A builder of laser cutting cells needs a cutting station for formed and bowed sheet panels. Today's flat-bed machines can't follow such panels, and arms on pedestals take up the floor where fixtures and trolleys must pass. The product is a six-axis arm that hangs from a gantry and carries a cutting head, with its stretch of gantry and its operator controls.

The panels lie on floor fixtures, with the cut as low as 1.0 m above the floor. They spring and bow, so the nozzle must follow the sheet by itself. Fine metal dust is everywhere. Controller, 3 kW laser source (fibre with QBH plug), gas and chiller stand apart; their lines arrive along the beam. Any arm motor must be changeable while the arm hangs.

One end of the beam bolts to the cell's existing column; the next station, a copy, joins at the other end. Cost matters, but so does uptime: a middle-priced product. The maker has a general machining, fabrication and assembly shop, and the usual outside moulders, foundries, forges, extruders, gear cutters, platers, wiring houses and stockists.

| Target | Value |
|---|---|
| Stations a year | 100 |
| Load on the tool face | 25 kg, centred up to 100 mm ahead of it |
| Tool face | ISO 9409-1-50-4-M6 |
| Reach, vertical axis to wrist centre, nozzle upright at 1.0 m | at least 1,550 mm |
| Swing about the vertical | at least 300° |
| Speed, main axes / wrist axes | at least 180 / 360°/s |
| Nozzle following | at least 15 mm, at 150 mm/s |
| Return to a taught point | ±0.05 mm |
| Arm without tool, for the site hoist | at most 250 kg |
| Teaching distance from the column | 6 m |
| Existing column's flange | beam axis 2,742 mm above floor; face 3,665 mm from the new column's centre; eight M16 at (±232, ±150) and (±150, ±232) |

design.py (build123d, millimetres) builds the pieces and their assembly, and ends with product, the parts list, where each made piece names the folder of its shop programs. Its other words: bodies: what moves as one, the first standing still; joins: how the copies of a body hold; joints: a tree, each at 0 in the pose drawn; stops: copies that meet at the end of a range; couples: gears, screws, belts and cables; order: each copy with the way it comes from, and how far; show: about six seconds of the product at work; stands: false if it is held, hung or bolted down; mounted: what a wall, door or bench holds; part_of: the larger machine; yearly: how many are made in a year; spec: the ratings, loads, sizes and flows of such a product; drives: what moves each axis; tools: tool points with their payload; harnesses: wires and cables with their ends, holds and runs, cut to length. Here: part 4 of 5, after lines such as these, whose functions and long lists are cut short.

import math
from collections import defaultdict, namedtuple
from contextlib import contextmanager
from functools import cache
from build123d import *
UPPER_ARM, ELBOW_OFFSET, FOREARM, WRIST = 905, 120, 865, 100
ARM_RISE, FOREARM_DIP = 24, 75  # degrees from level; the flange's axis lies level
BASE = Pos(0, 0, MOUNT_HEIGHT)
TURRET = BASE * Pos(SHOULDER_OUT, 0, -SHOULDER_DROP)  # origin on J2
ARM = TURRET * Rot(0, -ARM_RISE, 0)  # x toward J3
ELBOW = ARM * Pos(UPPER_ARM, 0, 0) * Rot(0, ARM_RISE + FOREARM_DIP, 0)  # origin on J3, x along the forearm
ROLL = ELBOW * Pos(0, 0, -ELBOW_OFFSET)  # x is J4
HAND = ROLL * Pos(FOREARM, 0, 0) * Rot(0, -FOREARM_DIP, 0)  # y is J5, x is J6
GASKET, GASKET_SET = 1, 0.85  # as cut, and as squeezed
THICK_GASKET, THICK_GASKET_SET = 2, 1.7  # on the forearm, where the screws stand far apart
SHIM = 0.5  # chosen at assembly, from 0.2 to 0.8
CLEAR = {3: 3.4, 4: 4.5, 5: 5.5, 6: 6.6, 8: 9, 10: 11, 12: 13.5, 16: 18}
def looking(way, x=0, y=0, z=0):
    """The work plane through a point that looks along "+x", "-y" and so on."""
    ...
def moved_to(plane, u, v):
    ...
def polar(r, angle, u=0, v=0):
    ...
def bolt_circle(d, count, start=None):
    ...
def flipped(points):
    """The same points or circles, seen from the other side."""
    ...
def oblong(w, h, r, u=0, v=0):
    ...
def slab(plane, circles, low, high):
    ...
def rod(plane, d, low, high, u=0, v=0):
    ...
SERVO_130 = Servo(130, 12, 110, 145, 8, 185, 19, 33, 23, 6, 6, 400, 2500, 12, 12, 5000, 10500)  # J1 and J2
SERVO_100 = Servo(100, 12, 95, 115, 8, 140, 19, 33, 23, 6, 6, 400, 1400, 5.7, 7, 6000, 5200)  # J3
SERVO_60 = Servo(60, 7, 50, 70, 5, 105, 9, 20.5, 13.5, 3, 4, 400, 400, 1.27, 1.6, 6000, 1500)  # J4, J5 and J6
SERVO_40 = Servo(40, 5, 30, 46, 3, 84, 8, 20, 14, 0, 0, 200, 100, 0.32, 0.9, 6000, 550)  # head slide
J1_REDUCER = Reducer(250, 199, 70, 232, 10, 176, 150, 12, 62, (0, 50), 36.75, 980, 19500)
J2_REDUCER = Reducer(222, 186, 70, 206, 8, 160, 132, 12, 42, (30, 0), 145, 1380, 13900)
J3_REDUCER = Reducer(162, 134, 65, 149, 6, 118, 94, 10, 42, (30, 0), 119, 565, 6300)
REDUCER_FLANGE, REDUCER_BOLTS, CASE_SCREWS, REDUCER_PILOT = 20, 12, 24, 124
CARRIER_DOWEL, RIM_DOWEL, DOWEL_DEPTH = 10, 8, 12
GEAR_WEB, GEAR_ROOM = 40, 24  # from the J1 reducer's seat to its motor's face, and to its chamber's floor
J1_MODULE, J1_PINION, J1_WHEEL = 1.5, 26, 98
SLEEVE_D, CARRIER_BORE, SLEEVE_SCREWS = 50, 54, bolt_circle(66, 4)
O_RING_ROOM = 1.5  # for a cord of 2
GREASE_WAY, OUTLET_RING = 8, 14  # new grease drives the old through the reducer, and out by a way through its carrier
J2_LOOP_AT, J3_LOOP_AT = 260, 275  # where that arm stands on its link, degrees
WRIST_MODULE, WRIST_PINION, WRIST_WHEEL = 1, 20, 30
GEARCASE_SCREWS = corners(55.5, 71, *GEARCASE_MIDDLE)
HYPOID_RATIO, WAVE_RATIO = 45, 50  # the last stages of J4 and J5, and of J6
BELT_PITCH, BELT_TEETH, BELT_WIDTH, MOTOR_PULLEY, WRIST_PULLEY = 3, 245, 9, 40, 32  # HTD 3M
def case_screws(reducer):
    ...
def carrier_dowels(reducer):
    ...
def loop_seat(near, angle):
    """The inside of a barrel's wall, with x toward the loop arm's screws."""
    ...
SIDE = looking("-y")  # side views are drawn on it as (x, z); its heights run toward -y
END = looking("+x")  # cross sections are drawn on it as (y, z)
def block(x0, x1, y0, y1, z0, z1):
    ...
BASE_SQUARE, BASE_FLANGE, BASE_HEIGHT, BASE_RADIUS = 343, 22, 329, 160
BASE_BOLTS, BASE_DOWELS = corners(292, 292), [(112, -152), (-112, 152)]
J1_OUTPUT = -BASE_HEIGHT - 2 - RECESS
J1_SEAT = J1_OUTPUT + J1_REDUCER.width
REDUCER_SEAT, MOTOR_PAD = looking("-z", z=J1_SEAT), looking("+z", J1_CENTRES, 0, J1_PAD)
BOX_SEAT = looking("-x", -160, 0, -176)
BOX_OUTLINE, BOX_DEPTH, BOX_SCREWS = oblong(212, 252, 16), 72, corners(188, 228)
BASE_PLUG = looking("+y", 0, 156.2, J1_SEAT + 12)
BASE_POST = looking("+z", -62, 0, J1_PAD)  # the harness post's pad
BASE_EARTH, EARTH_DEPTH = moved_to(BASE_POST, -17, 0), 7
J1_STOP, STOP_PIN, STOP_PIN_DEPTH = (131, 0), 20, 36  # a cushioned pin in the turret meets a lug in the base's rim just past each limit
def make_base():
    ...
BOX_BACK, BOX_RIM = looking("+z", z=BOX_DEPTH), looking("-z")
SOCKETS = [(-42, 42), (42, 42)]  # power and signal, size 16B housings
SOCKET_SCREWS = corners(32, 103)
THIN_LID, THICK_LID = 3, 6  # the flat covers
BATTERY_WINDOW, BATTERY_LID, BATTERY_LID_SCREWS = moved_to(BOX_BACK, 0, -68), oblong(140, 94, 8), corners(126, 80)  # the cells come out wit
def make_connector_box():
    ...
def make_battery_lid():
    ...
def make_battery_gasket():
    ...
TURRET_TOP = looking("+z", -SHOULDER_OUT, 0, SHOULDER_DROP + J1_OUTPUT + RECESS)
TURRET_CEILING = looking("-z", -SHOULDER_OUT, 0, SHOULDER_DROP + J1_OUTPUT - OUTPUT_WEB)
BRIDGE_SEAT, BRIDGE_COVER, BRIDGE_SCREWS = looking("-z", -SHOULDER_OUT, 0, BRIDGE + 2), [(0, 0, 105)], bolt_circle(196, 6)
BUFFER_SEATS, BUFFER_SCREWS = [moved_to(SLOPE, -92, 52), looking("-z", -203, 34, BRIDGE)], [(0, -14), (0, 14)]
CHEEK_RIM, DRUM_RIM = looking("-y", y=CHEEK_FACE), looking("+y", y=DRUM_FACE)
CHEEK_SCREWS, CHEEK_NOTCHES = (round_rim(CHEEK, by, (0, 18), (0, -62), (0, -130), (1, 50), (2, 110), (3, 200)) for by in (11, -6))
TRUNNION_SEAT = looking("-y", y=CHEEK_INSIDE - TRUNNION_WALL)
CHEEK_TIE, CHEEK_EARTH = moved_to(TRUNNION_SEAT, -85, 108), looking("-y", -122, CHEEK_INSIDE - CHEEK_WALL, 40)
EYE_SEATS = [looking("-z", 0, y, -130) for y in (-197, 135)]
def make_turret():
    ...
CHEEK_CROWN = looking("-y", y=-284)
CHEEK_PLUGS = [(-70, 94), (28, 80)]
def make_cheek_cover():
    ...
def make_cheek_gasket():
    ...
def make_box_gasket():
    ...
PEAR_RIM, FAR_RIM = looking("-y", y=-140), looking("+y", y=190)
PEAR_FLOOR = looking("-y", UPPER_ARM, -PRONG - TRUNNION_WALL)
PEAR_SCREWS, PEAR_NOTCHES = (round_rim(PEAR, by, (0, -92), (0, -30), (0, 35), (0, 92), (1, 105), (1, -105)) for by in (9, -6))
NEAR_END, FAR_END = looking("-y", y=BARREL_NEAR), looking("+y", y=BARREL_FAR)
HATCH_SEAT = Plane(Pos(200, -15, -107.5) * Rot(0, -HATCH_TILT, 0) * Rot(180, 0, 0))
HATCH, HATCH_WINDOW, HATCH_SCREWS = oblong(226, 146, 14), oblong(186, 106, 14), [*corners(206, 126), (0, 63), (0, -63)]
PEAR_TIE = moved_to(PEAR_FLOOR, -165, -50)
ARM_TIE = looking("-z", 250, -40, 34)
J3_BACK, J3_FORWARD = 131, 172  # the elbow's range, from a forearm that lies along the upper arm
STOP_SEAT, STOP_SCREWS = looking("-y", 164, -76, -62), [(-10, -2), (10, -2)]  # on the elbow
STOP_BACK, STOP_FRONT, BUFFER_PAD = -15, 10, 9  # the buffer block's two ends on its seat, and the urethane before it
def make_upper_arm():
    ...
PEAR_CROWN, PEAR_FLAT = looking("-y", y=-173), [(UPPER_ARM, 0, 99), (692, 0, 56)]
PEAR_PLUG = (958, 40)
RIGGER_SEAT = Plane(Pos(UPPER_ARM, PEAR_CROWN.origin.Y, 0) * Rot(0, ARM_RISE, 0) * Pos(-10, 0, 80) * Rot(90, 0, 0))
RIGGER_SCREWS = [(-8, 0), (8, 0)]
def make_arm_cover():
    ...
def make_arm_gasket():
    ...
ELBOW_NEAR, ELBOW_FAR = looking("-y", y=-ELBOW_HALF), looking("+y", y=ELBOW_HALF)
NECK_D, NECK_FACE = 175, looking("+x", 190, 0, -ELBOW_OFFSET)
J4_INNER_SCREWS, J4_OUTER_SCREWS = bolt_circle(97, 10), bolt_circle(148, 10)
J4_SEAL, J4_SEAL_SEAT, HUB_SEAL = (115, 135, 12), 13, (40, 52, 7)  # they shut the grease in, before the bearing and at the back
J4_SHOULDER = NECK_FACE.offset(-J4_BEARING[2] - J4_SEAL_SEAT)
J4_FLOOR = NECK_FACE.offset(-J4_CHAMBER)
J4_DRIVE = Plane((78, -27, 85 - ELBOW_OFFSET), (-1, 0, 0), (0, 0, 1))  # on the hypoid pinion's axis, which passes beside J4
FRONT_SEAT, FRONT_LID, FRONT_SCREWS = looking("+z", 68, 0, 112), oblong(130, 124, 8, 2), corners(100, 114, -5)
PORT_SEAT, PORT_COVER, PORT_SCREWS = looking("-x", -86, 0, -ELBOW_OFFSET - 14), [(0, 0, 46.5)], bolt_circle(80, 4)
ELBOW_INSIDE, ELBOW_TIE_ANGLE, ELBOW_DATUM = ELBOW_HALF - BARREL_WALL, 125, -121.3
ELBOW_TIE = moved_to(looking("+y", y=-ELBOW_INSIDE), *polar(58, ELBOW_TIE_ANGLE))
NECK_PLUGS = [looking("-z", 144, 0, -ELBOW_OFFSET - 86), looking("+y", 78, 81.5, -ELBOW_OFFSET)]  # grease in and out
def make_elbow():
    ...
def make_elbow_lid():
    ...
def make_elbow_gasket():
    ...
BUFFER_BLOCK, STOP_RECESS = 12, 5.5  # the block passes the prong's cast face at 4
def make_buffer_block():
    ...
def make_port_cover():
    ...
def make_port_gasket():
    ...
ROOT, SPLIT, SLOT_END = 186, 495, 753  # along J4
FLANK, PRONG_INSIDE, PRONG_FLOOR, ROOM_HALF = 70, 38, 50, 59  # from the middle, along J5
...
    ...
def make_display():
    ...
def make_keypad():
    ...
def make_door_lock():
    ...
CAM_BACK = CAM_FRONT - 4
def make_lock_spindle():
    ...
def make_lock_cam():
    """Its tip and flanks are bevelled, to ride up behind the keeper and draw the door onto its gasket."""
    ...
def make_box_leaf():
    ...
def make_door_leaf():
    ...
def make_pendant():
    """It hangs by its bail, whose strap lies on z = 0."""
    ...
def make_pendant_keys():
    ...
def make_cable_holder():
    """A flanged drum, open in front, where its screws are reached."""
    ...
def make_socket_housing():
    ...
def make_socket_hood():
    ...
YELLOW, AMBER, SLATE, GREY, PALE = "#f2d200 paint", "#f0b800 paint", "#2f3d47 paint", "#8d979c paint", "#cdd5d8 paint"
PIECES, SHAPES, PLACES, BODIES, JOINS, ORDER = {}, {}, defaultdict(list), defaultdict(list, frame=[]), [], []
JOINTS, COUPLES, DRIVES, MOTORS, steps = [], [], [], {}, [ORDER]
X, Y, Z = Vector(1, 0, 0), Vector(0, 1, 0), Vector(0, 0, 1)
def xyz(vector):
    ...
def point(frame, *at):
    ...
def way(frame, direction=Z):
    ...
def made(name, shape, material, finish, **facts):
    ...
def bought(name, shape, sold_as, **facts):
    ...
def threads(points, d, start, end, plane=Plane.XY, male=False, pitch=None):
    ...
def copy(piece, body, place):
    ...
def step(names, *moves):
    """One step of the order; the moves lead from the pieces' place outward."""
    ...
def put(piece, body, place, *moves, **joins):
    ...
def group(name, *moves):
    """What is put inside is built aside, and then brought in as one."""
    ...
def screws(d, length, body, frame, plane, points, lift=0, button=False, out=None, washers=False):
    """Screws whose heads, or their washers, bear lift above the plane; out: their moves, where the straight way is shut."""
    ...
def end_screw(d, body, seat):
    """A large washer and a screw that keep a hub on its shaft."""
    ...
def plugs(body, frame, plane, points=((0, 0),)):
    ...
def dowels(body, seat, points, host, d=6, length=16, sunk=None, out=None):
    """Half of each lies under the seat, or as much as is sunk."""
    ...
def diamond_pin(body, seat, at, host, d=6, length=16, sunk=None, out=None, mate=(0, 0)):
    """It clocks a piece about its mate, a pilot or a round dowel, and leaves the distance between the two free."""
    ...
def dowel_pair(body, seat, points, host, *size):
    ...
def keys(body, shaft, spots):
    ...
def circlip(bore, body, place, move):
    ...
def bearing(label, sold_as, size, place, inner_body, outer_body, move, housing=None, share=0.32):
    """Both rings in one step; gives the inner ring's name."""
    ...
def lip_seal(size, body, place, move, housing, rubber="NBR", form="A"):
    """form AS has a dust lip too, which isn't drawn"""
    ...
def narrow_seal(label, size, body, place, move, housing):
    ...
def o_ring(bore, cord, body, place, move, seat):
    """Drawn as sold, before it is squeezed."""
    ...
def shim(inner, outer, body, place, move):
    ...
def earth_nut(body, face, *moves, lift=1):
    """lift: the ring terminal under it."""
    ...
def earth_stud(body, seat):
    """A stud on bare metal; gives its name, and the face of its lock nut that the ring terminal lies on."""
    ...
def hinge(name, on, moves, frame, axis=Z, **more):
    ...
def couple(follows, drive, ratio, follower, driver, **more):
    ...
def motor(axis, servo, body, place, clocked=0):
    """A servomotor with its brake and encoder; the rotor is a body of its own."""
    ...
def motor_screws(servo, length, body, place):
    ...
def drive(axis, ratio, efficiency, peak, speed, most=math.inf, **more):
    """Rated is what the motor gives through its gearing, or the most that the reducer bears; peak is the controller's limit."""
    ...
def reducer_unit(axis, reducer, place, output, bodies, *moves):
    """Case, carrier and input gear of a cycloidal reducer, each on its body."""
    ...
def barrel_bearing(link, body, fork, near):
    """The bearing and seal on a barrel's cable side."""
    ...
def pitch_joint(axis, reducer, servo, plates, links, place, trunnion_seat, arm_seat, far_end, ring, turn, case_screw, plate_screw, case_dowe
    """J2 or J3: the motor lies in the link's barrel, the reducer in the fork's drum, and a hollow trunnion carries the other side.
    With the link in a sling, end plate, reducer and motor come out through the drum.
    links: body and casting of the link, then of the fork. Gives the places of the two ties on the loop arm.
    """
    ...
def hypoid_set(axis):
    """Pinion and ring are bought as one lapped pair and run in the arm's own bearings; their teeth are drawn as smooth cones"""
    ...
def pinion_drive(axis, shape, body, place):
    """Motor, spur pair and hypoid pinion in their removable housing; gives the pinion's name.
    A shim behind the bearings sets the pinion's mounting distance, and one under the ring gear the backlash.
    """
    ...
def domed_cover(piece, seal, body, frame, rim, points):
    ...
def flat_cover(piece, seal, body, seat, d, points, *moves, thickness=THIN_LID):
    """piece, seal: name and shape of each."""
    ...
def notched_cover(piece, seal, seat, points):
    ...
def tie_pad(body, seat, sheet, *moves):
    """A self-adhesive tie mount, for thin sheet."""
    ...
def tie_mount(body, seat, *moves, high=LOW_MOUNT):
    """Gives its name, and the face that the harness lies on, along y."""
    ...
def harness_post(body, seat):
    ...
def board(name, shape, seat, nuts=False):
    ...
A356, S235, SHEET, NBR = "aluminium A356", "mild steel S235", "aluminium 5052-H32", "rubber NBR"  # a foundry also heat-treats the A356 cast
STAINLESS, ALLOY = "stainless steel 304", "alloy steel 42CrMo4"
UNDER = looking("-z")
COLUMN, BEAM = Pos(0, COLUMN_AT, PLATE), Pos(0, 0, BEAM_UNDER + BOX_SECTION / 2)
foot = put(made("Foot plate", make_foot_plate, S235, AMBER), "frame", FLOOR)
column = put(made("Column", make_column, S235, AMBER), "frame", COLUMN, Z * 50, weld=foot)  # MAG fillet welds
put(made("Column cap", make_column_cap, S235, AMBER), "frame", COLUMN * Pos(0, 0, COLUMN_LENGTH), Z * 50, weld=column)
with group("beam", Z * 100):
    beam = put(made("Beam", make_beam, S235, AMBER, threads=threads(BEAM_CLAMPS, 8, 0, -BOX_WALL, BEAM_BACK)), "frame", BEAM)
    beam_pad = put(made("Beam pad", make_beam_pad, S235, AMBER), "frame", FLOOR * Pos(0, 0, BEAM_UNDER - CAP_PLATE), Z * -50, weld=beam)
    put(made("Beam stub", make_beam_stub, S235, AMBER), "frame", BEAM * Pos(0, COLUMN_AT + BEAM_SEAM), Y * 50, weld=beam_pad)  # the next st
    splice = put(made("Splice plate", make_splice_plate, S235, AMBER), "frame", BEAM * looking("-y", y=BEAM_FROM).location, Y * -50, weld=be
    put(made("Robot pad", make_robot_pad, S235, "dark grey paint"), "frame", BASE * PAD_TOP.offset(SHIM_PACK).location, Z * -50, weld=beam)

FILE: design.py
with group("mounting plate", Z * -50):
    plate = put(made("Mounting plate", make_mounting_plate, S235, "blackened steel"), "frame", BASE)
    dowels("frame", BASE * PAD_TOP.offset(SHIM_PACK / 2).location, PAD_DOWELS, plate, 12, 28)
    pack = bought("Shim pack", make_shim_pack, f"slotted machine shims {PACK_SIZE} x {PACK_SIZE}, stacked to suit in steps of 0.05", material=STAINLESS, finish="stainless steel")
    step([copy(pack, "frame", BASE * Pos(*p, PLATE) * Rot(0, 0, 180 * (p[0] < 0))) for p in PAD_BOLTS], Z * 30)
    dowel_pair("frame", BASE * UNDER.location, flipped(BASE_DOWELS), plate, 12, 28)
screws(16, 60, "frame", BASE, UNDER, PAD_BOLTS)
nut = bought("Nut M16", lambda: unit(hexagon(24, 0, 14.8), less=[tube(0, 16, -1, 15)]), "ISO4032 M16", finish="blackened steel")
step([copy(nut, "frame", BASE * Pos(*p, 2 * PLATE + SHIM_PACK)) for p in PAD_BOLTS], Z * 30)

# base and J1
J1_PLACE, J1_MOTOR = BASE * Pos(0, 0, J1_OUTPUT), BASE * MOTOR_PAD.location * Rot(0, 0, 180)
with group("base", Z * -100):
    base = put(made("Base", make_base, "cast iron", SLATE), "frame", BASE)
    lip_seal((SLEEVE_D, 65, 8), "frame", BASE * Pos(0, 0, J1_SEAT + GEAR_ROOM), Z * -130, base)
    with group("J1 reducer", Z * -130):
        _, carrier, sun = reducer_unit("J1", J1_REDUCER, J1_PLACE, J1_PLACE, ("frame", "turret", "J1 input"))
        wheel = put(made("J1 wheel", make_j1_wheel, "case-hardening steel 16MnCr5", "steel"), "J1 input", J1_PLACE, Z * 30)
        screws(5, 16, "J1 input", J1_PLACE, Plane.XY, J1_WHEEL_SCREWS, 87)
    screws(J1_REDUCER.screw, 35, "frame", BASE, REDUCER_SEAT, case_screws(J1_REDUCER), REDUCER_FLANGE, out=[Z * -130])
    o_ring(SERVO_130.pilot - 4, 2, "frame", J1_MOTOR * Pos(0, 0, O_RING_ROOM / 2 - 4), Z * 300, base)
    with group("J1 motor", Z * 300):
        motor("J1", SERVO_130, "frame", J1_MOTOR, 180 / J1_PINION)
        pinion = put(made("J1 pinion", make_j1_pinion, "case-hardening steel 16MnCr5", "steel"), "J1 rotor", J1_MOTOR * Rot(0, 0, 180 / J1_PINION), Z * -50)
        end_screw(6, "J1 rotor", J1_MOTOR * looking("-z", z=J1_PINION_GEAR.low).location)
    motor_screws(SERVO_130, 25, "frame", J1_MOTOR)
    plugs("frame", BASE, BASE_PLUG)
    base_earth = earth_stud("frame", BASE * BASE_EARTH.location * Rot(0, 0, 180))
    base_post = harness_post("frame", BASE * BASE_POST.location)
screws(16, 40, "frame", BASE, UNDER, BASE_BOLTS, BASE_FLANGE)
with group("turret", Z * -140):
    turret = put(made("Turret", make_turret, A356, YELLOW), "turret", TURRET)
    seat = TURRET * TURRET_TOP.location
    pin, = dowels("turret", seat, [J1_STOP], turret, STOP_PIN, 60, STOP_PIN_DEPTH)
    put(bought("Stop cushion", lambda: tube(STOP_PIN - 0.4, 26, 0, 22), "urethane bush 20 x 26 x 22, 95 Shore A", material="TPU", finish="black rubber"), "turret", seat * Pos(*J1_STOP), Z * 40, press=pin)
    diamond_pin("turret", J1_PLACE, *carrier_dowels(J1_REDUCER), turret, CARRIER_DOWEL, 2 * CARRIER_DOWEL)
    seat = TURRET * TURRET_CEILING.location
    sleeve = put(made("Cable sleeve", make_cable_sleeve, "steel C45", "blackened steel"), "turret", seat, Z * -600)
    screws(5, 16, "turret", seat, Plane.XY, SLEEVE_SCREWS, 6)
    o_ring(SLEEVE_D, 2.5, "turret", seat * Pos(0, 0, SLEEVE_GROOVE[1] + SLEEVE_GROOVE[2] / 2), Z * 120, sleeve)  # it seals in the carrier's bore
    o_ring(OUTLET_RING, 2, "turret", J1_PLACE * Pos(*J1_REDUCER.outlet, -O_RING_ROOM / 2), Z * 20, turret)
    plugs("turret", seat, Plane.XY, flipped([J1_REDUCER.outlet]))
screws(12, 35, "turret", TURRET, TURRET_CEILING, bolt_circle(J1_REDUCER.output, REDUCER_BOLTS), washers=True)
hinge("J1", "frame", "turret", BASE, range=[-170, 170])
hinge("J1 input", "frame", "J1 input", J1_PLACE)
couple("J1 input", "J1", -J1_REDUCER.ratio, sun, carrier, unit=True)
couple("J1 rotor", "J1 input", -J1_WHEEL / J1_PINION, pinion, wheel)
drive("J1", J1_REDUCER.ratio * J1_WHEEL / J1_PINION, 0.78, 2000, 205, J1_REDUCER.rated)
buffer = bought("Shoulder buffer", lambda: unit(slab(Plane.XY, oblong(28, 52, 6), 0, 7), less=pins(BUFFER_SCREWS, CLEAR[5], -1, 4) + pins(BUFFER_SCREWS, 10.5, 3, 8)),
                "urethane stop pad on a steel plate 52 x 28", material="steel", finish="black rubber")
for seat in BUFFER_SEATS:
    put(buffer, "turret", TURRET * seat.location, way(seat.location) * 200)
    screws(5, 10, "turret", TURRET, seat, BUFFER_SCREWS, 3, button=True)
turret_earth = earth_stud("turret", TURRET * CHEEK_EARTH.location * Rot(0, 0, 45))
cheek_tie = tie_mount("turret", TURRET * CHEEK_TIE.location, high=TALL_MOUNT)

# upper arm and J2
with group("upper arm", Z * -400):
    upper_arm = put(made("Upper arm", make_upper_arm, A356, YELLOW), "upper arm", ARM)
    ring = barrel_bearing(upper_arm, "upper arm", "turret", ARM * NEAR_END.location)
    arm_tie = tie_mount("upper arm", ARM * ARM_TIE.location * Rot(0, 0, 90))
    pear_tie = tie_mount("upper arm", ARM * PEAR_TIE.location * Rot(0, 0, 65), high=TALL_MOUNT)
hinge("J2", "turret", "upper arm", ARM, -Y, range=[-190 - ARM_RISE, 50 - ARM_RISE])  # 100 back to 140 forward of plumb
shoulder_ties = pitch_joint("J2", J2_REDUCER, SERVO_130, (make_j2_motor_plate, make_j2_end_plate), (("upper arm", upper_arm), ("turret", turret)),
                            ARM * looking("-y", y=J2_OUTPUT).location, TURRET * TRUNNION_SEAT.location, ARM * loop_seat(NEAR_END, J2_LOOP_AT).location, ARM * FAR_END.location,
                            ring, turn=0, case_screw=50, plate_screw=20, case_dowel=40)
drive("J2", J2_REDUCER.ratio, 0.8, 2700, 205, J2_REDUCER.rated)

# elbow, J4 and J3
J4_AXIS = ROLL * END.location
with group("elbow", way(ARM, X) * 500):
    elbow = put(made("Elbow", make_elbow, A356, YELLOW), "elbow", ELBOW)
    ring = barrel_bearing(elbow, "elbow", "upper arm", ELBOW * ELBOW_NEAR.location)
    elbow_tie = tie_mount("elbow", ELBOW * ELBOW_TIE.location * Rot(0, 0, ELBOW_TIE_ANGLE - 90), Y * 15, way(ELBOW, Z) * 40, Y * 160)
    lip_seal(HUB_SEAL, "elbow", ELBOW * J4_FLOOR.offset(-1).location * Rot(180, 0, 0), way(J4_AXIS) * 160, elbow)
    with group("J4 hub", way(J4_AXIS) * 170):
        hub = put(made("J4 hub", make_j4_hub, "steel C45", "blackened steel"), "forearm", J4_AXIS)
        put(made("J4 cable tube", make_j4_cable_tube, "steel C45", "blackened steel"), "forearm", J4_AXIS, way(J4_AXIS) * -60, press=hub)
        put(made("J4 ring shim", make_j4_ring_shim, STAINLESS, "stainless steel"), "forearm", J4_AXIS * Pos(0, 0, J4_RING_BACK), way(J4_AXIS) * -60)
        j4_ring = put(bought("J4 ring gear", make_j4_ring_gear, **hypoid_set("J4")), "forearm", J4_AXIS, way(J4_AXIS) * -60)
        screws(5, 16, "forearm", J4_AXIS, UNDER, J4_RING_SCREWS, -88)
    lip_seal(J4_SEAL, "elbow", ELBOW * J4_SHOULDER.location, way(J4_AXIS) * 60, elbow)
    sold = {"sold_as": "bolted crossed roller bearing 80 x 165 x 22, sealed, plain holes in both rings, static 50.9 kN", "material": "bearing steel", "finish": "ground steel"}
    seat = J4_AXIS * Pos(0, 0, J4_HUB_FACE)
    inner, _ = step([copy(bought("J4 bearing inner ring", make_j4_inner_ring, **sold), "forearm", seat),
                     copy(bought("J4 bearing outer ring", make_j4_outer_ring, **sold), "elbow", seat)], way(J4_AXIS) * 60)
    JOINS.append([inner, hub, "press"])  # two screws draw the hub's pilot into the ring, and are taken out again
    screws(5, 25, "elbow", ELBOW, NECK_FACE, J4_OUTER_SCREWS, -5.5)
    for seat in NECK_PLUGS:
        plugs("elbow", ELBOW, seat)
    seat = ELBOW * STOP_SEAT.location
    stop = put(made("Buffer block", make_buffer_block, S235, "zinc steel"), "elbow", seat, Y * -60)
    put(bought("Elbow buffer", lambda: block(-17, 17, STOP_FRONT, STOP_FRONT + BUFFER_PAD, 0, BUFFER_BLOCK), "urethane bumper strip 34 x 12 x 9", material="TPU", finish="black rubber"),
        "elbow", seat, Y * -60, glue=stop)
    screws(5, 16, "elbow", ELBOW, STOP_SEAT, STOP_SCREWS, BUFFER_BLOCK - STOP_RECESS)
FOLD = ARM_RISE + FOREARM_DIP
hinge("J3", "upper arm", "elbow", ELBOW, -Y, range=[FOLD - J3_BACK, FOLD + J3_FORWARD], after={"J2": -60, "J5": -185})
elbow_ties = pitch_joint("J3", J3_REDUCER, SERVO_100, (make_j3_motor_plate, make_j3_end_plate), (("elbow", elbow), ("upper arm", upper_arm)),
                         ELBOW * looking("-y", y=J3_OUTPUT).location, ARM * PEAR_FLOOR.location, ELBOW * loop_seat(ELBOW_NEAR, J3_LOOP_AT).location, ELBOW * ELBOW_FAR.location,
                         ring, turn=180, case_screw=65, plate_screw=40, case_dowel=60)
drive("J3", J3_REDUCER.ratio, 0.8, 1100, 260, J3_REDUCER.rated)
with group("J4 drive", way(ELBOW) * 240):
    pinion = pinion_drive("J4", make_j4_drive_housing, "elbow", ELBOW * J4_DRIVE.location)
screws(4, 35, "elbow", ELBOW * J4_DRIVE.location, GEARCASE_TOP, GEARCASE_SCREWS, GEARCASE_LID)
hinge("J4", "elbow", "forearm", ELBOW * NECK_FACE.location, range=[-200, 200], after={"J6": 0})  # the conduit can't be wound up by J4 and J6 at once
couple("J4 pinion", "J4", HYPOID_RATIO, pinion, j4_ring, unit=True)
drive("J4", HYPOID_RATIO * WRIST_WHEEL / WRIST_PINION, 0.66, 140, 415)

# forearm
forearm = put(made("Forearm", make_forearm, A356, YELLOW), "forearm", ROLL, way(J4_AXIS) * 60)
screws(5, 50, "forearm", ROLL, END, J4_INNER_SCREWS, ROOT + ROOT_WEB, out=[way(J4_AXIS) * 350], washers=True)
for seat in ROOT_SEATS:
    screws(5, 10, "forearm", ROLL, seat, ROOT_BLANKS, button=True)
forearm_tie = tie_mount("forearm", ROLL * FOREARM_TIE.location * Rot(0, 0, 90), Y * -150, high=TALL_MOUNT)
dowel_pair("forearm", ROLL * SPLIT_FACE.location, SPLIT_DOWELS, forearm)

# wrist, J5 and J6
J6_AXIS = HAND * END.location
NEAR_PIVOT, FAR_PIVOT = HAND * SIDE.location, HAND * looking("+y").location
J6_INPUT, J6_MOTOR = J6_AXIS * Rot(0, 0, 180 / MITRE_TEETH + FOREARM_DIP), ROLL * J6_PAD.offset(J6_PLATE).location * Rot(0, 0, 180)
CROSS = ROLL * looking("+y", FOREARM).location
mitre = bought("Mitre gear", make_mitre_gear, "mitre gear module 1.5, 20 teeth, case-hardened and ground, bore 10 with keyway", material="hardened steel", finish="steel")


def pivot(name, shape, side, fork):
    """Its bearing is pressed on at the bench, with the collar on the anvil. The fork is warmed to 70 C for the outer ring, which a sleeve round the collar pushes home."""
    hub = put(made(name, shape, ALLOY, "blackened steel"), "wrist", side)
    shim(50, 54, "wrist", side * Pos(0, 0, PRONG_FLOOR), way(side) * -30)  # preloads the J5 bearings
    ring = bearing("J5 bearing", "thin section ball bearing 50 x 65 x 7, sealed", J5_BEARING, side * Pos(0, 0, PRONG_FLOOR - J5_BEARING[2]), "wrist", "forearm", way(side) * -40, fork)
    JOINS.append([hub, ring, "press"])
    return hub


with group("wrist unit", way(J4_AXIS) * 60):
    fork = put(made("Wrist fork", make_wrist_fork, A356, YELLOW), "forearm", ROLL)
    for side in (NEAR_PIVOT, FAR_PIVOT):
        narrow_seal("J5 seal", J5_SEAL, "forearm", side * looking("-z", z=PRONG_INSIDE + 0.5 + J5_SEAL[2]).location, way(side) * 60, fork)
    for seat in FORK_PLUGS:
        plugs("forearm", ROLL, seat)
    with group("wrist body", X * 150):
        wrist = put(made("Wrist body", make_wrist_body, "aluminium 7075-T6", "black anodised"), "wrist", HAND)
        shim(18, 22, "wrist", J6_AXIS * Pos(0, 0, TAIL_SEAT - SHIM), X * 100)  # sets the driven mitre gear
        with group("input shaft", X * 100):
            shaft = put(made("Input shaft", make_input_shaft, ALLOY, "blackened steel"), "J6 input", J6_INPUT)
            keys("J6 input", J6_INPUT, INPUT_KEYS)
            driven = put(mitre, "J6 input", J6_INPUT * UNDER.location, X * -40)
            for label, size, at, move in (("6805", INPUT_BEARING, INPUT_SEAT, X * 40), ("6900", SMALL_BEARING, TAIL_SEAT, X * -20)):
                JOINS.append([shaft, bearing(f"Bearing {label}", f"BEARING {label}", size, J6_AXIS * Pos(0, 0, at), "J6 input", "wrist", move, wrist), "press"])
            end_screw(4, "J6 input", J6_INPUT * looking("-z", z=TAIL_SEAT).location)
        shim(33, 37, "wrist", J6_AXIS * Pos(0, 0, INPUT_CLIP - SHIM), X * 40)  # takes up the end play
        circlip(37, "wrist", J6_AXIS * Pos(0, 0, INPUT_CLIP), X * 40)
        wave = {"sold_as": f"strain wave reducer, high-torque cup component set 20, {WAVE_RATIO} to 1, 33 N m, 73 N m peak, 10000 rpm in oil", "material": "alloy steel", "finish": "steel"}
        generator = put(bought("Wave generator", make_wave_generator, **wave, grams=84), "J6 input", J6_INPUT, X * 40)
        end_screw(4, "J6 input", J6_INPUT * Pos(0, 0, WAVE_SEAT))
        dowel_pair("wrist", J6_AXIS * Pos(0, 0, WRIST_FRONT), NOSE_DOWELS, wrist, 4, 12)
        for seat in OIL_PLUGS:
            plugs("wrist", HAND, seat)
    with group("belt pivot", Y * 80):
        hub = pivot("Belt pivot", make_belt_pivot, FAR_PIVOT, fork)
        outer = bearing("Bearing 6900", "BEARING 6900", SMALL_BEARING, CROSS * Pos(0, 0, CROSS_SEATS[1]), "cross shaft", "wrist", Y * 30, hub)
        lip_seal((12, 22, 7), "wrist", CROSS * Pos(0, 0, PIVOT_FACE - 7), Y * 30, hub, "FKM")  # 4.6 m/s at full speed
        shaft = put(made("Cross shaft", make_cross_shaft, ALLOY, "blackened steel"), "cross shaft", CROSS, Y * 60, press=outer)
        put(bought("Bearing spacer", lambda: tube(10.1, 13.5, CROSS_SEATS[0] + SMALL_BEARING[2], CROSS_SEATS[1]), "ground spacer sleeve 10 x 13.5 x 8.5", material="steel", finish="steel"), "cross shaft", CROSS, Y * -40)
        JOINS.append([shaft, bearing("Bearing 6900", "BEARING 6900", SMALL_BEARING, CROSS * Pos(0, 0, CROSS_SEATS[0]), "cross shaft", "wrist", Y * -30, hub), "press"])
        shim(10, 14, "cross shaft", CROSS * Pos(0, 0, MITRE_BACK), Y * -30)  # sets the driving mitre gear
        keys("cross shaft", CROSS, CROSS_KEYS)
        driver = put(mitre, "cross shaft", CROSS, Y * -30)
        end_screw(4, "cross shaft", CROSS * looking("-z", z=MITRE_FRONT).location)
    screws(4, 25, "wrist", FAR_PIVOT, PIVOT_TOP, PIVOT_SCREWS, -PIVOT_RECESS)
    pulley = {"material": "aluminium", "finish": "aluminium"}
    wrist_pulley = put(bought("Wrist pulley", make_wrist_pulley, f"timing pulley HTD 3M, {WRIST_PULLEY} teeth, 9 mm belt, bore 10 with keyway", **pulley), "cross shaft", CROSS, Y * 30)
    end_screw(4, "cross shaft", CROSS * Pos(0, 0, PULLEY_FACE))
    with group("gear pivot", Y * -70):
        pivot("Gear pivot", make_gear_pivot, NEAR_PIVOT, fork)
    seat = ROLL * looking("-y", y=-EAR_SEAT).location
    dowel_pair("forearm", seat, EAR_DOWELS, fork)  # they place the pinion, and bear its thrust
    with group("J5 drive", Y * -100):
        pinion = pinion_drive("J5", make_j5_drive_housing, "forearm", ROLL * J5_DRIVE.location)
    screws(5, 20, "forearm", seat, Plane.XY, EAR_SCREWS, EAR)
    screws(4, 12, "forearm", ROLL, looking("-y", y=-PRONG_FLOOR), FOOT_SCREWS, FOOT_THICK)
    put(made("J5 ring shim", make_j5_ring_shim, STAINLESS, "stainless steel"), "wrist", NEAR_PIVOT * PIVOT_TOP.location, Y * -60)
    j5_ring = put(bought("J5 ring gear", make_j5_ring_gear, **hypoid_set("J5")), "wrist", NEAR_PIVOT, Y * -60)
    dowels("wrist", NEAR_PIVOT * Pos(0, 0, WRIST_HALF), PIVOT_DOWELS, wrist, 5, 32, 8)  # they carry J5's torque through ring gear, pivot and body
    screws(4, 35, "wrist", NEAR_PIVOT, Plane.XY, PIVOT_SCREWS, J5_RING_HUB)
for side in (1, -1):  # they are set in through the near window
    screws(8, 30, "forearm", ROLL, SPLIT_FACE, [p for p in SPLIT_SCREWS if p[1] * side > 0], FORK_WEB, out=[way(J4_AXIS) * 45, way(ROLL, Z) * -30 * side, Y * -160], washers=True)
end_cap = bought("End cap", lambda: tube(0, DRIVER_WAY + 0.3, -4, 0), f"rubber-covered end cap {DRIVER_WAY} x 4", material=NBR, finish="black rubber")
for at in SPLIT_SCREWS:
    put(end_cap, "forearm", ROLL * moved_to(GAP_END, *at).location, way(J4_AXIS) * 200, press=fork)
with group("flange unit", X * 100):
    nose = put(made("Wrist nose", make_wrist_nose, "aluminium 7075-T6", "black anodised"), "wrist", J6_AXIS)
    shim(58, 65, "wrist", J6_AXIS * Pos(0, 0, J6_SEAT - SHIM), X * 40)  # so that the seal cap clamps the split outer ring
    main = bearing("J6 bearing", "crossed roller bearing 40 x 65 x 10, split outer ring, 10.6 kN", J6_BEARING, J6_AXIS * Pos(0, 0, J6_SEAT), "flange", "wrist", X * 40, nose, 0.45)
    cap = put(made("Seal cap", make_seal_cap, "aluminium 7075-T6", "black anodised"), "wrist", J6_AXIS, X * 40)
    lip_seal(FLANGE_SEAL, "wrist", J6_AXIS * Pos(0, 0, CAP_FRONT - FLANGE_SEAL[2]), X * 40, cap, form="AS")
    with group("tool flange", X * 100):  # its dowel is pressed in at the bench, so that no bearing takes the force
        flange = put(made("Tool flange", make_tool_flange, ALLOY, "steel"), "flange", J6_AXIS)
        dowels("flange", J6_AXIS * Pos(0, 0, WRIST), TOOL_DOWEL, flange)
    JOINS.append([flange, main, "press"])
    shim(J6_BEARING[0], 48, "flange", J6_AXIS * Pos(0, 0, SPACER_FACE), X * -60)
    put(made("Flange spacer", make_flange_spacer, "steel C45", "blackened steel"), "flange", J6_AXIS, X * -60)
    cup = put(bought("Flexspline", make_flexspline, **wave, grams=56), "flange", J6_AXIS, X * -60)
    screws(5, 20, "flange", J6_AXIS, UNDER, WAVE_BOSS_SCREWS, -WAVE_FLOOR, out=[X * -60])
    put(bought("Circular spline", make_circular_spline, **wave, grams=130), "wrist", J6_AXIS, X * -30)
    screws(3, 16, "wrist", J6_AXIS, UNDER, WAVE_SCREWS, WAVE_WIDTH - WAVE_SEAT)
screws(4, 60, "wrist", J6_AXIS, Plane.XY, NOSE_SCREWS, CAP_FRONT)
with group("J6 motor", Y * -160):
    motor("J6", SERVO_60, "forearm", J6_MOTOR, 180 / MOTOR_PULLEY)
    put(made("J6 motor plate", make_j6_motor_plate, "aluminium 6061-T6", "aluminium"), "forearm", ROLL * J6_PAD.location, Y * 40)
    motor_screws(SERVO_60, 16, "forearm", J6_MOTOR)
    motor_pulley = put(bought("Motor pulley", make_motor_pulley, f"flanged timing pulley HTD 3M, {MOTOR_PULLEY} teeth, 9 mm belt, bore 9 with keyway", **pulley),
                       "J6 rotor", J6_MOTOR * Rot(0, 0, 180 / MOTOR_PULLEY), Y * 40)
    end_screw(4, "J6 rotor", J6_MOTOR * looking("-z", z=-21).location)
belt = copy(bought("Timing belt", make_belt, f"timing belt round-tooth 3 mm, {BELT_WIDTH} wide, endless, {BELT_PITCH * BELT_TEETH} long, {BELT_TEETH} teeth",
                   material="rubber", finish="black rubber", grams=15, flexible=True), "forearm", CROSS * Pos(0, 0, PULLEY_SEAT + 1))
ORDER.append({"put": [belt], "in_place": "wound"})
screws(5, 20, "forearm", ROLL, moved_to(FAR_FLANK, J6_MOTOR_AT, 0), J6_PLATE_SCREWS, -SLOT_RECESS, washers=True)
# At the ends of J5 the long head must lie askew of the forearm: J6 at 45 for the upper end, at -60 for the last degrees of the lower one.
hinge("J5", "forearm", "wrist", HAND, -Y, range=[-145 - FOREARM_DIP, 145 - FOREARM_DIP], after={"J6": 45})
hinge("J6", "wrist", "flange", J6_AXIS, range=[-270, 270])
hinge("J6 input", "wrist", "J6 input", J6_AXIS)
hinge("cross shaft", "wrist", "cross shaft", FAR_PIVOT)
couple("J5 pinion", "J5", HYPOID_RATIO, pinion, j5_ring, unit=True)
couple("J6 input", "J6", -WAVE_RATIO, generator, cup, unit=True)
couple("cross shaft", "J6 input", 1, driver, driven)
COUPLES.append({"follows": "J6 rotor", "drive": "cross shaft", "between": [motor_pulley, wrist_pulley], "belt": belt})  # it also turns with J5, as its pulley rides on that axis
drive("J5", HYPOID_RATIO * WRIST_WHEEL / WRIST_PINION, 0.66, 140, 415)
drive("J6", WAVE_RATIO * WRIST_PULLEY / MOTOR_PULLEY, 0.68, 60, 880, 33, **{"with": "J5"})

# covers
earth_nut("frame", base_earth[1], Z * 40, X * -200)
earth_nut("turret", turret_earth[1], Y * -80)
BOX_PLACE = BASE * BOX_SEAT.offset(GASKET_SET).location
with group("connector box", X * -120):
    cover = put(made("Connector box", make_connector_box, A356, GREY), "frame", BOX_PLACE)
    put(made("Box gasket", make_box_gasket, NBR, "black rubber"), "frame", BASE * BOX_SEAT.offset((GASKET_SET - GASKET) / 2).location, X * 20, glue=cover)
    SOCKET_PLACES = [BOX_PLACE * moved_to(BOX_BACK, *at).location for at in SOCKETS]
    for seat in SOCKET_PLACES:
        put(bought("Base socket", make_socket_housing, "heavy-duty bulkhead socket size 16B, EEE insert, 40 crimp pins 16 A 500 V and leading earth contact", material="aluminium", finish="grey paint", grams=260), "frame", seat, X * -40)
        screws(4, 12, "frame", seat, Plane.XY, SOCKET_SCREWS, 4)
screws(6, 80, "frame", BOX_PLACE, BOX_BACK, BOX_SCREWS)

seat = BOX_PLACE * BATTERY_WINDOW.location
with group("battery lid", X * -45):  # the cells are changed with the controller on, which feeds the encoders meanwhile
    cover = put(made("Battery lid", make_battery_lid, SHEET, GREY), "frame", seat * Pos(0, 0, GASKET_SET))
    put(made("Battery gasket", make_battery_gasket, NBR, "black rubber"), "frame", seat * Pos(0, 0, (GASKET_SET - GASKET) / 2), X * 20, glue=cover)
    board("Battery board", make_battery_board, seat * Pos(0, 0, GASKET_SET) * UNDER.location)
screws(4, 12, "frame", seat, Plane.XY, BATTERY_LID_SCREWS, GASKET_SET + THICK_LID, button=True)
flat_cover(("Bridge cover", make_bridge_cover), ("Bridge gasket", make_bridge_gasket), "turret", TURRET * BRIDGE_SEAT.location, 5, BRIDGE_SCREWS, Z * -15, X * -350)
seat = domed_cover(made("Cheek cover", make_cheek_cover, A356, YELLOW), made("Cheek gasket", make_cheek_gasket, NBR, "black rubber"), "turret", TURRET, CHEEK_RIM, CHEEK_SCREWS)
plugs("turret", seat, CHEEK_CROWN, CHEEK_PLUGS)
flat_cover(("Hatch", make_hatch), ("Hatch gasket", make_hatch_gasket), "upper arm", ARM * HATCH_SEAT.location, 5, HATCH_SCREWS, way(ARM * HATCH_SEAT.location) * 60)
NEAR_COVER, FAR_COVER = (domed_cover(made("Arm cover", make_arm_cover, A356, YELLOW), made("Arm gasket", make_arm_gasket, NBR, "black rubber"), "upper arm", frame, PEAR_RIM, PEAR_SCREWS)
                         for frame in (ARM, ARM * Pos(PEAR_RIM.origin + FAR_RIM.origin) * Rot(180, 0, 0)))
for seat in (NEAR_COVER, FAR_COVER):
    plugs("upper arm", seat, PEAR_CROWN, [PEAR_PLUG])
screws(5, 6, "upper arm", FAR_COVER, RIGGER_SEAT, RIGGER_SCREWS, button=True)
flat_cover(("Elbow lid", make_elbow_lid), ("Elbow gasket", make_elbow_gasket), "elbow", ELBOW * FRONT_SEAT.location, 4, FRONT_SCREWS, way(ELBOW) * 60, thickness=THICK_LID)
flat_cover(("Port cover", make_port_cover), ("Port gasket", make_port_gasket), "elbow", ELBOW * PORT_SEAT.location, 5, PORT_SCREWS, way(J4_AXIS) * -100)
for side in FLANKS:
    notched_cover(("Forearm lid", make_forearm_lid), ("Forearm gasket", make_forearm_gasket), ROLL * side.location, LID_SCREWS)
    notched_cover(("Fork cover", make_fork_cover), ("Fork gasket", make_fork_gasket), ROLL * side.location, FORK_COVER_SCREWS)
    screws(3, 6, "forearm", ROLL, side, BLEED_SCREWS, THICK_GASKET_SET + FLANK_COVER, button=True)

# slide and cutting head
with group("tool adapter", X * 40):
    adapter = put(made("Tool adapter", make_tool_adapter, "aluminium 6061-T6", "aluminium"), "flange", J6_AXIS)
    dowels("flange", J6_AXIS * Pos(0, 0, ADAPTER_END), ADAPTER_DOWEL, adapter)
screws(6, 16, "flange", J6_AXIS, Plane.XY, TOOL_SCREWS, WRIST + ADAPTER_FLANGE)
put(made("Slide plate", make_slide_plate, "aluminium 6061-T6", "aluminium", threads=threads([CONDUIT_END], 8, TOOL_PLATE, 0)), "flange", J6_AXIS * Pos(0, 0, ADAPTER_END), X * 40)
screws(5, 20, "flange", J6_AXIS, Plane.XY, ADAPTER_SCREWS, SLIDE_BACK - 5.5)
SLIDE_AXIS, LIGHT = HAND * Pos(SLIDE_SCREW_AT, 0, 0), HAND * Pos(BEAM_AT, 0, 0)
SLIDE_LEAD = 4
sold = {"sold_as": f"ball screw slide 50 wide, {SLIDE_LEAD} lead, {SLIDE_TRAVEL} stroke", "material": "steel"}
rail, carriage, spindle = step([
    copy(bought("Slide base", make_slide_base, **sold, finish="black anodised", grams=750,
                threads=threads(SLIDE_SCREWS, 5, SLIDE_BACK, SLIDE_BACK + 10, END) + threads(bolt_circle(SERVO_40.circle, 4), 3, SLIDE_TOP, 73, Plane((SLIDE_SCREW_AT, 0, 0)))), "flange", HAND),
    copy(bought("Slide carriage", make_slide_carriage, **sold, finish="steel", grams=420, threads=threads(CARRIAGE_SCREWS, 5, SLIDE_FACE, SLIDE_FACE - 12, END)), "head", HAND),
    copy(bought("Slide screw", make_slide_screw, **sold, finish="steel", grams=75), "slide rotor", SLIDE_AXIS)], X * 60)
screws(5, 20, "flange", HAND, looking("-x", ADAPTER_END), SLIDE_SCREWS)
with group("slide motor", Z * 70):
    motor("slide", SERVO_40, "flange", SLIDE_AXIS * Pos(0, 0, SLIDE_TOP) * Rot(0, 0, 180))
    put(bought("Slide coupling", make_slide_coupling, "beam coupling 20 x 31, bores 8", material="aluminium", finish="aluminium",
               threads=threads(COUPLING_SCREWS, 4, 10, 4, END)), "slide rotor", SLIDE_AXIS, Z * -40)
grub = bought("Set screw M4x6", lambda: unit(tube(0, 4, -6, 0), less=[hexagon(2, -2, 0)]), "ISO4026 M4x6")
step([copy(grub, "slide rotor", SLIDE_AXIS * END.location * Pos(*p, 10)) for p in COUPLING_SCREWS], X * 60)
motor_screws(SERVO_40, 12, "flange", SLIDE_AXIS * Pos(0, 0, SLIDE_TOP))
put(made("Head plate", make_head_plate, "aluminium 6061-T6", "aluminium"), "head", J6_AXIS * Pos(0, 0, SLIDE_FACE), X * 40)
screws(5, 16, "head", J6_AXIS, Plane.XY, CARRIAGE_SCREWS, HEAD_BACK - 5.5)
sold = {"sold_as": "water-cooled fibre laser cutting head 3 kW with QBH plug and capacitive nozzle", "material": "aluminium"}
knob, drawer = bought("Head knob", make_head_knob, **sold, finish="#1f9a58 paint", grams=15), bought("Glass drawer", make_glass_drawer, **sold, finish="#5aa832 paint", grams=40)
step([*[copy(bought(name, shape, **sold, finish=finish, grams=grams), "head", LIGHT) for name, shape, finish, grams in (
          ("Head body", make_head_body, "aluminium", 2300), ("Focus ring", make_focus_ring, "black anodised", 40), ("Sensor cone", make_sensor_cone, "stainless steel", 200),
          ("Nozzle", make_nozzle, "chrome", 15), ("Fibre plug", make_fibre_plug, "stainless steel", 350), ("Fibre boot", make_fibre_boot, "#41607a plastic", 100))],
      copy(knob, "head", LIGHT * looking("-y", 0, -27, 20).location), copy(knob, "head", LIGHT * looking("+x", 27, 0, -91).location),
      *[copy(drawer, "head", LIGHT * looking("+x", 27, 0, z).location) for z in (-8, -120)]], X * 60)
screws(5, 20, "head", J6_AXIS, Plane.XY, HEAD_SCREWS, HEAD_BACK + 8)
put(bought("Gap amplifier", make_amplifier, "capacitive gap sensor amplifier", material="aluminium", finish="black anodised", grams=220), "flange", HAND, Y * -90)
screws(4, 40, "flange", HAND, looking("-y", ADAPTER_END, -62), AMPLIFIER_SCREWS)
JOINTS.append({"name": "slide", "type": "slide", "on": "flange", "moves": "head", "at": xyz(SLIDE_AXIS.position), "axis": [0, 0, 1], "range": [-SLIDE_TRAVEL / 2, SLIDE_TRAVEL / 2]})
couple("slide rotor", "slide", -360 / SLIDE_LEAD, spindle, carriage, unit=True)
drive("slide", 2000 * math.pi / SLIDE_LEAD, 0.8, 1000, 200)


def eye_bolt(d):
    return bought(f"Eye bolt M{d}", lambda: make_eye_bolt(d), f"eye bolt DIN 580 M{d}", material="steel", finish="zinc steel", threads=threads([(0, 0)], d, 0, -1.6 * d, male=True))


def snap_hook(body, top, to):
    """top: the middle of its wire where it hangs."""
    sold = {"sold_as": "snap hook 64 x 4 with wire gate", "material": "spring steel", "finish": "zinc steel"}
    name = put(bought("Snap hook", make_snap_hook, **sold), body, top, Z * 9.5, way(top, X) * -30, linked=to)
    HOOKS.append((body, top))
    return name, top * Pos(0, 0, -HOOK_LENGTH)


def hung_clamp(body, foot, hook, turn):
    seat = foot * Pos(0, 0, HOOK_WIRE / 2 + 3.9 - 32)
    put(eye_bolt(8), body, seat, Z * 7, way(foot, X) * 30, linked=hook)
    return put(clamp, body, seat * Rot(0, 0, turn), Z * -40), seat * Rot(0, 0, turn) * Pos(0, 0, -CLAMP_REACH)


def stud_clamp(body, seat):
    put(bought("Stud M8x22", lambda: tube(0, 8, -22, 0), "ROD M8x22"), body, seat * Pos(0, 0, 12), way(seat) * 40)
    return put(clamp, body, seat * Rot(180, 0, 0), way(seat) * 40), seat * Pos(0, 0, CLAMP_REACH)


def gland(body, seat, wall):
    name = put(bought("Conduit gland", make_conduit_gland, "conduit fitting M40 for 42 corrugated conduit", material="PA6", finish="black plastic",
               threads=threads([(0, 0)], 40, 0, -20, male=True, pitch=1.5)), body, seat, way(seat) * 40)
    put(bought("Gland nut", lambda: unit(hexagon(48, -6, 0), less=[tube(0, 40, -7, 1)]), "lock nut M40 x 1.5", material="PA6", finish="black plastic",
               threads=threads([(0, 0)], 40, 0, -6, pitch=1.5)), body, seat * Pos(0, 0, -wall), way(seat) * -30)
    return name, seat * Pos(0, 0, 22) * Rot(90, 0, 0)


clamp = bought("Conduit clamp", make_conduit_clamp, "two-screw pipe clamp 42 with M8 boss", material="steel", finish="zinc steel", threads=threads([(0, 0)], 8, 0, -15))
EYE_TURNS, HOOKS = (55, -35), []
eyes = step([copy(eye_bolt(10), "turret", TURRET * Pos(seat.origin) * Rot(0, 0, turn) * Rot(180, 0, 0)) for seat, turn in zip(EYE_SEATS, EYE_TURNS)], Z * -50)
hook, low = snap_hook("turret", TURRET * Pos(EYE_SEATS[0].origin) * Rot(0, 0, EYE_TURNS[0]) * Pos(0, 0, HOOK_WIRE / 2 - 35.1), eyes[0])
turret_clamp = hung_clamp("turret", low, hook, -150)
RIGGER = NEAR_COVER * RIGGER_SEAT.location
with group("outrigger", Y * -40):
    rigger_foot = put(made("Outrigger foot", make_outrigger_foot, S235, AMBER), "upper arm", RIGGER)
    rigger = put(made("Outrigger", make_outrigger, S235, AMBER), "upper arm", RIGGER * Pos(*RIGGER_CORNER, RIGGER_FOOT) * Rot(0, 0, 180), Y * -40, weld=rigger_foot)  # MAG fillet welds, outside
screws(5, 12, "upper arm", NEAR_COVER, RIGGER_SEAT, RIGGER_SCREWS, RIGGER_FOOT)
hook, low = snap_hook("upper arm", Pos(*point(RIGGER, RIGGER_CORNER[0] - ANGLE_WALL / 2, 0.3 - (RIGGER_HOLE - HOOK_WIRE) / 2, RIGGER_FOOT + RIGGER_EYE)), rigger)
spring = put(bought("Hanger spring", make_hanger_spring, "tension spring 2 x 13 x 115 with loops", material="spring steel", finish="zinc steel"),
             "upper arm", low * Pos(0, 0, HOOK_WIRE / 2 + 1), Z * 7, X * 30, linked=hook)
hook, low = snap_hook("upper arm", low * Pos(0, 0, HOOK_WIRE + 2 - SPRING_LENGTH), spring)
elbow_clamp = hung_clamp("upper arm", low, hook, -105)
gate = bought("Hook gate", make_hook_gate, "snap hook 64 x 4 with wire gate", material="spring steel", finish="zinc steel", flexible=True)
ORDER.append({"put": [copy(gate, body, top) for body, top in HOOKS], "in_place": "opened"})
head_clamp = stud_clamp("flange", HAND * looking("+x", SLIDE_BACK, *CONDUIT_END).location * Rot(0, 0, 90))
beam_clamps = [stud_clamp("frame", BEAM * moved_to(BEAM_BACK, *at).location) for at in BEAM_CLAMPS]
beam_ties = [tie_mount("frame", BEAM * moved_to(BEAM_BACK, *at).location) for at in BEAM_TIES]
for k, seat in enumerate(SOCKET_PLACES):
    put(bought("Cable hood", make_socket_hood, "heavy-duty hood size 16B with top entry and locking levers", material="aluminium", finish="grey paint", grams=330), "frame", seat, X * -40, press=f"Base socket-{k + 1}")

# control box and pendant
BOX_SPACER, BOX_INSIDE = 8, CONTROL_BOX.w / 2 + CONTROL_BOX.thickness
CONTROL = COLUMN * COLUMN_FRONT.offset(BOX_SPACER).location
DOOR = CONTROL * Pos(0, 0, CONTROL_DEPTH + DOOR_DEPTH)
DOOR_INSIDE = looking("-z", z=-CONTROL_DOOR.thickness)
step([copy(bought("Box spacer", lambda: tube(6.4, 16, -BOX_SPACER, 0), "spacer sleeve 6.4 x 16 x 8", material="steel", finish="zinc steel"), "frame", CONTROL * Pos(*p)) for p in CONTROL_BOX_SCREWS], Y * -30)
with group("control box", Y * -60):
    box = put(made("Control box", make_control_box, "steel DC01", PALE), "frame", CONTROL)
    put(made("Lock keeper", make_lock_keeper, "steel DC01", PALE), "frame",  # spot welded
        DOOR * Pos(BOX_INSIDE - LOCK_KEEPER.w / 2 - 2 * LOCK_KEEPER.thickness, LOCK_AXIS[1], LOCK_KEEPER.thickness - LOCK_DEPTH) * Rot(180, 0, 0), Y * -60, weld=box)
    seal_frame = made("Seal frame", make_seal_frame, "steel DC01", PALE)  # TIG welded all round, like the trays' corners
    put(seal_frame, "frame", CONTROL * Pos(0, 0, CONTROL_DEPTH - CONTROL_BOX.thickness), Y * -60, weld=box)
    wall_tie = tie_pad("frame", CONTROL * Plane((-BOX_INSIDE, -165, 72), (0, 0, -1), (1, 0, 0)).location, box, X * 20, Y * -80)
    BUTTON_SEAT = CONTROL * Pos(*BUTTON_BOARD_AT, CONTROL_BOX.thickness)
    board("Button board", make_button_board, BUTTON_SEAT, nuts=True)
    BOX_GLAND = CONTROL * looking("+y", 0, CONTROL_BOX.h / 2 + 2 * CONTROL_BOX.thickness, 60).location
    box_gland = gland("frame", BOX_GLAND, CONTROL_BOX.thickness)
screws(6, 20, "frame", CONTROL, Plane.XY, CONTROL_BOX_SCREWS, CONTROL_BOX.thickness)
with group("door", X * -20, Y * -90):
    door = put(made("Control door", make_control_door, "steel DC01", PALE), "door", DOOR * Rot(0, 180, 0))
    rim = put(seal_frame, "door", CONTROL * Pos(0, 0, CONTROL_DEPTH + DOOR_FOAM_SET), Y * 60, weld=door)
    put(made("Door gasket", make_door_gasket, "foam", "black rubber"), "door", CONTROL * Pos(0, 0, CONTROL_DEPTH + (DOOR_FOAM_SET - DOOR_FOAM) / 2), Y * 60, glue=rim)
    door_tie, row_tie = (tie_pad("door", DOOR * Pos(*at) * DOOR_INSIDE.location, door) for at in ((-132, 10), (-45, -50)))
    barrel = {"material": "PA6", "grams": 35, "threads": threads([(0, 0)], 22, 0, -32, male=True, pitch=1)}
    controls = [bought("Selector", make_selector, "selector switch 22 mm, 1 NO, 24 V", finish="black plastic", **barrel),  # each control is drawn as one piece
                bought("Amber button", make_push_button, "push button 22 mm amber, 1 NO, 24 V", finish="#f09a30 plastic", **barrel),
                *[bought("Green button", make_push_button, "push button 22 mm green, 1 NO, 24 V", finish="#1fa874 plastic", **barrel)] * 4]
    buttons = step([copy(piece, "door", DOOR * Pos(*p)) for piece, p in zip(controls, BUTTONS)], Y * -60)
    nut = bought("Button nut", lambda: unit(hexagon(26, -4, 0), less=[tube(0, 22, -5, 1)]), "panel nut M22 x 1", material="brass", finish="chrome", threads=threads([(0, 0)], 22, 0, -4, pitch=1))
    step([copy(nut, "door", DOOR * Pos(*p, -CONTROL_DOOR.thickness)) for p in BUTTONS], Y * 60)
    sold = {"sold_as": "capacitive height controller with display, 24 V", "material": "ABS"}
    step([copy(bought("Height controller", make_display, **sold, finish="white plastic", grams=900, threads=threads(DISPLAY_SCREWS, 4, 0, 8)), "door", DOOR),
          copy(bought("Controller keypad", make_keypad, **sold, finish="#38445a plastic", grams=30), "door", DOOR * Pos(*DISPLAY_AT, 9)),
          copy(bought("Controller screen", lambda: slab(Plane.XY, oblong(118, 62, 1, -32, 22), 0, 1), **sold, finish="#a9bdf5 plastic", grams=20), "door", DOOR * Pos(*DISPLAY_AT, 9))], Y * -70)
    sold = {"sold_as": "flush quarter-turn cabinet lock 90 x 28 with adjustable cam 45", "finish": "chrome"}
    lock = step([copy(bought("Door lock", make_door_lock, **sold, material="zinc", grams=90, threads=threads(LOCK_SCREWS, 4, 0, 8)), "door", DOOR),
                 copy(bought("Lock spindle", make_lock_spindle, **sold, material="steel", grams=30, threads=threads([(0, 0)], 4, CAM_BACK, CAM_BACK + 10)), "lock cam", DOOR * Pos(*LOCK_AXIS))], Y * -50)
    put(bought("Lock cam", make_lock_cam, **sold, material="steel", grams=35), "lock cam", DOOR * Pos(*LOCK_AXIS), Y * 30)
    end_screw(4, "lock cam", DOOR * looking("-z", *LOCK_AXIS, CAM_BACK).location)
    screws(4, 8, "door", DOOR, DOOR_INSIDE, flipped(DISPLAY_SCREWS + LOCK_SCREWS), button=True)
for at in HINGES:
    seat = CONTROL * Plane((-CONTROL_BOX.w / 2 - 2 * CONTROL_BOX.thickness, at, CONTROL_DEPTH), (0, 0, 1), (-1, 0, 0)).location
    leaves = (("Hinge box leaf", make_box_leaf, "frame", -HINGE_REACH), ("Hinge door leaf", make_door_leaf, "door", HINGE_REACH))
    step([copy(bought(name, shape, "butt hinge 44 x 34", material="steel", finish="zinc steel"), body, seat) for name, shape, body, _ in leaves], X * -80)
    screw = bought("Tapping screw", lambda: unit(tube(0, 3.5, -6.5, 0), tube(0, 7, 0, 2.6)), "TAPPING 3.5x6.5")
    step([copy(screw, body, seat * Pos(u, v, 1.5)) for _, _, body, u in leaves for v in HINGE_SCREWS], X * -80)
hinge("door", "frame", "door", seat * Pos(0, 0, HINGE_PIN), -Y, range=[0, 160], after={"lock": 90}, holds_by="hand")
hinge("lock", "door", "lock cam", DOOR * Pos(*LOCK_AXIS), range=[0, 90], holds_by=lock)
HOOK = COLUMN * Pos(COLUMN_SIDE.origin) * Pos(PENDANT_HOOK.h / 2 + 2 * PENDANT_HOOK.thickness, 0, 0)
hook = put(made("Pendant hook", make_pendant_hook, "steel DC01", AMBER), "frame", HOOK * Rot(0, 0, 90), X * 60)
screws(5, 10, "frame", COLUMN, COLUMN_SIDE, HOOK_SCREWS, PENDANT_HOOK.thickness, button=True)
put(bought("Cable holder", make_cable_holder, "round wall-mounted hose and cable holder, steel, drum 180 x 90 with rims 230", material="steel", finish="zinc steel"),
    "frame", COLUMN * COIL_SEAT.location, X * 60)
screws(5, 10, "frame", COLUMN, COIL_SEAT, COIL_SCREWS, 2, button=True)
PENDANT = HOOK * Pos(-6, 0, PENDANT_HOOK.thickness)
sold = {"sold_as": "teach pendant with two-channel emergency stop and enabling switch", "material": "ABS"}
pendant, *_ = step([copy(bought(name, shape, **sold, finish=finish, grams=grams), "frame", PENDANT) for name, shape, finish, grams in (
    ("Pendant", make_pendant, "black plastic", 950), ("Pendant keys", make_pendant_keys, "#a8b8d0 plastic", 40),
    ("Pendant screen", lambda: slab(END, oblong(124, 100, 4, 0, -130), 40, 41.5), "#4c5a66 plastic", 60),
    ("Pendant stop button", lambda: unit(rod(END, 18, 42, 54, 64, -52), rod(END, 32, 54, 64, 64, -52)), "#d8281e plastic", 20))], Z * 15, X * 90)
JOINS.append([pendant, hook, "rests"])
pendant_ties = [tie_mount("frame", COLUMN * seat) for seat in (moved_to(COLUMN_FRONT, *COLUMN_TIE).location * Rot(0, 0, 30), COLUMN_BACK.location)]


# ---------------------------------------------------------------- wiring
# The controller and the laser source stand in cabinets of their own; their cables come along the beam.
# 400 V three-phase from the controller's six-axis amplifier, by base socket 1: J1 and J2 12 A (25 peak), J3 7 A (15), J4 to J6 1.6 A (4).
# At full speed the motors' own voltage is 300 at most.
# 24 V from its six brake outputs, by socket 1: 0.9 A for J1 and J2, 0.7 for J3, 0.3 for the rest; the brakes close without current.
# 5 V, 0.15 A, and a twisted data pair for each encoder, by socket 2; its screen has a pin at both ends; 3.3 V from the battery board keeps their counts.
# 200 V, 0.9 A, 24 V brake and encoder for the head's slide, 24 V for the gap amplifier, cutting gas, cooling water and fibre, by the conduit.
# 3.6 V from the battery in the slide's amplifier keeps that encoder's count, by a third pair in its cable. The cutting gas has 25 bar at most.
# Earth comes by the leading contact of socket 1 to a splice, and from there to each motor, and so to its link, and to a stud each in base and turret.
# 24 V, 1 A, for the control box, fused on the button board, which feeds the height controller and gives six inputs.
# The gap signal and the slide's command pass between the cabinets and the height controller in a screened cable.
# The pendant's stop button opens both channels of the controller's safety relay, whose contactors cut the amplifiers and brakes.
# Mains fuses, guard and interlocks belong to the cell.
POWER_WIRES = {SERVO_130: ("AWG14", 0.9), SERVO_100: ("AWG18", 0.7), SERVO_60: ("AWG22", 0.3), SERVO_40: ("AWG20", 0.3)}  # size, brake amps
POWER_CORES = (("U", "red"), ("V", "white"), ("W", "black"), ("BRAKE+", "orange"), ("BRAKE-", "blue"), ("PE", "green-yellow"))
ENCODER_CORES = (("5V", "red"), ("0V", "black"), ("DATA+", "green"), ("DATA-", "yellow"), ("SCREEN", "grey"))
BATTERY_CORES = (("VBAT", "7", "brown"), ("GND", "8", "violet"))  # net, the encoder's pin, colour
AXES = ("J1", "J2", "J3", "J4", "J5", "J6")


def through(frame, *points):
    return [point(frame, *p) for p in points]


def wire_end(on, by, seat, **more):
    return {"on": on, "by": by, "at": xyz(seat.position), "out": xyz(way(seat)), "row": xyz(way(seat, X)), **more}


def open_end(at, out):
    return {"by": "open", "at": xyz(at), "out": xyz(out), "fitted_in_place": True}


def earth_end(stud):
    name, face = stud
    return {"on": name, "by": "ring M5", "at": xyz(face.position), "out": xyz(way(face, X)), "row": xyz(way(face))}


def tied(mount, d):
    return {"tie": mount[0], "at": point(mount[1], 0, 0, d / 2), "along": xyz(way(mount[1], Y))}


def clamped(holder):
    return {"by": holder[0], "at": xyz(holder[1].position), "along": xyz(way(holder[1], Y))}


def breakout(frame, at, along):
    return {"at": point(frame, *at), "along": xyz(way(frame, Vector(along).normalized()))}


def motor_ends(axis):
    servo, names, place = MOTORS[axis]
    face, bearer = socket_face(servo)
    return {f"{axis} {use}": wire_end(next(name for name in names if bearer in name), plug, place * moved_to(face, *at).location, keyed="by the length of its branch")
            for use, (plug, at) in servo_plugs(servo).items()}


def power_cores(axis):
    servo = MOTORS[axis][0]
    size, brake = POWER_WIRES[servo]
    return [(net if net == "PE" else f"{axis} {net}", pin, size if "BRAKE" not in net else "AWG16" if servo is SERVO_130 else "AWG22", colour, load)
            for pin, ((net, colour), load) in enumerate(zip(POWER_CORES, (*[servo.amps] * 3, brake, brake, 0)), 1)]


def encoder_cores(axis, first):
    return [[f"{axis} {net}", str(first + pin), str(pin), colour, 0.15 * (pin < 3)] for pin, (net, colour) in enumerate(ENCODER_CORES, 1)]


def motor_wires(k, axis):
    """Phases, brake, earth, and the encoder's supply and battery are single wires, which bear more twist than a cable."""
    return [*([net, "earth splice.1" if net == "PE" else f"power.{5 * k + pin}", f"{axis} power.{pin}", f"{size} PTFE flex 600 V {colour}", amps]
              for net, pin, size, colour, amps in power_cores(axis)),
            *([net, f"signal.{source}", f"{axis} encoder.{pin}", f"AWG24 PTFE flex {colour}", amps] for net, source, pin, colour, amps in encoder_cores(axis, 5 * k)[:2]),
            *([net, f"battery.{k + 1 + 6 * row}", f"{axis} encoder.{pin}", f"AWG26 PTFE flex {colour}", 0.001] for row, (net, pin, colour) in enumerate(BATTERY_CORES))]


def data_pair(k, axis):
    return {"kind": "1x2x0.14 PTFE screened robot cable", "d": 2.6, "from": "signal", "to": f"{axis} encoder", "cores": encoder_cores(axis, 5 * k)[2:]}


def coiled(frame, *turns):
    """Points round a joint's axis, by (radius, degrees, height) over its trunnion's seat."""
    return [point(frame, *polar(r, angle), high) for r, angle, high in turns]
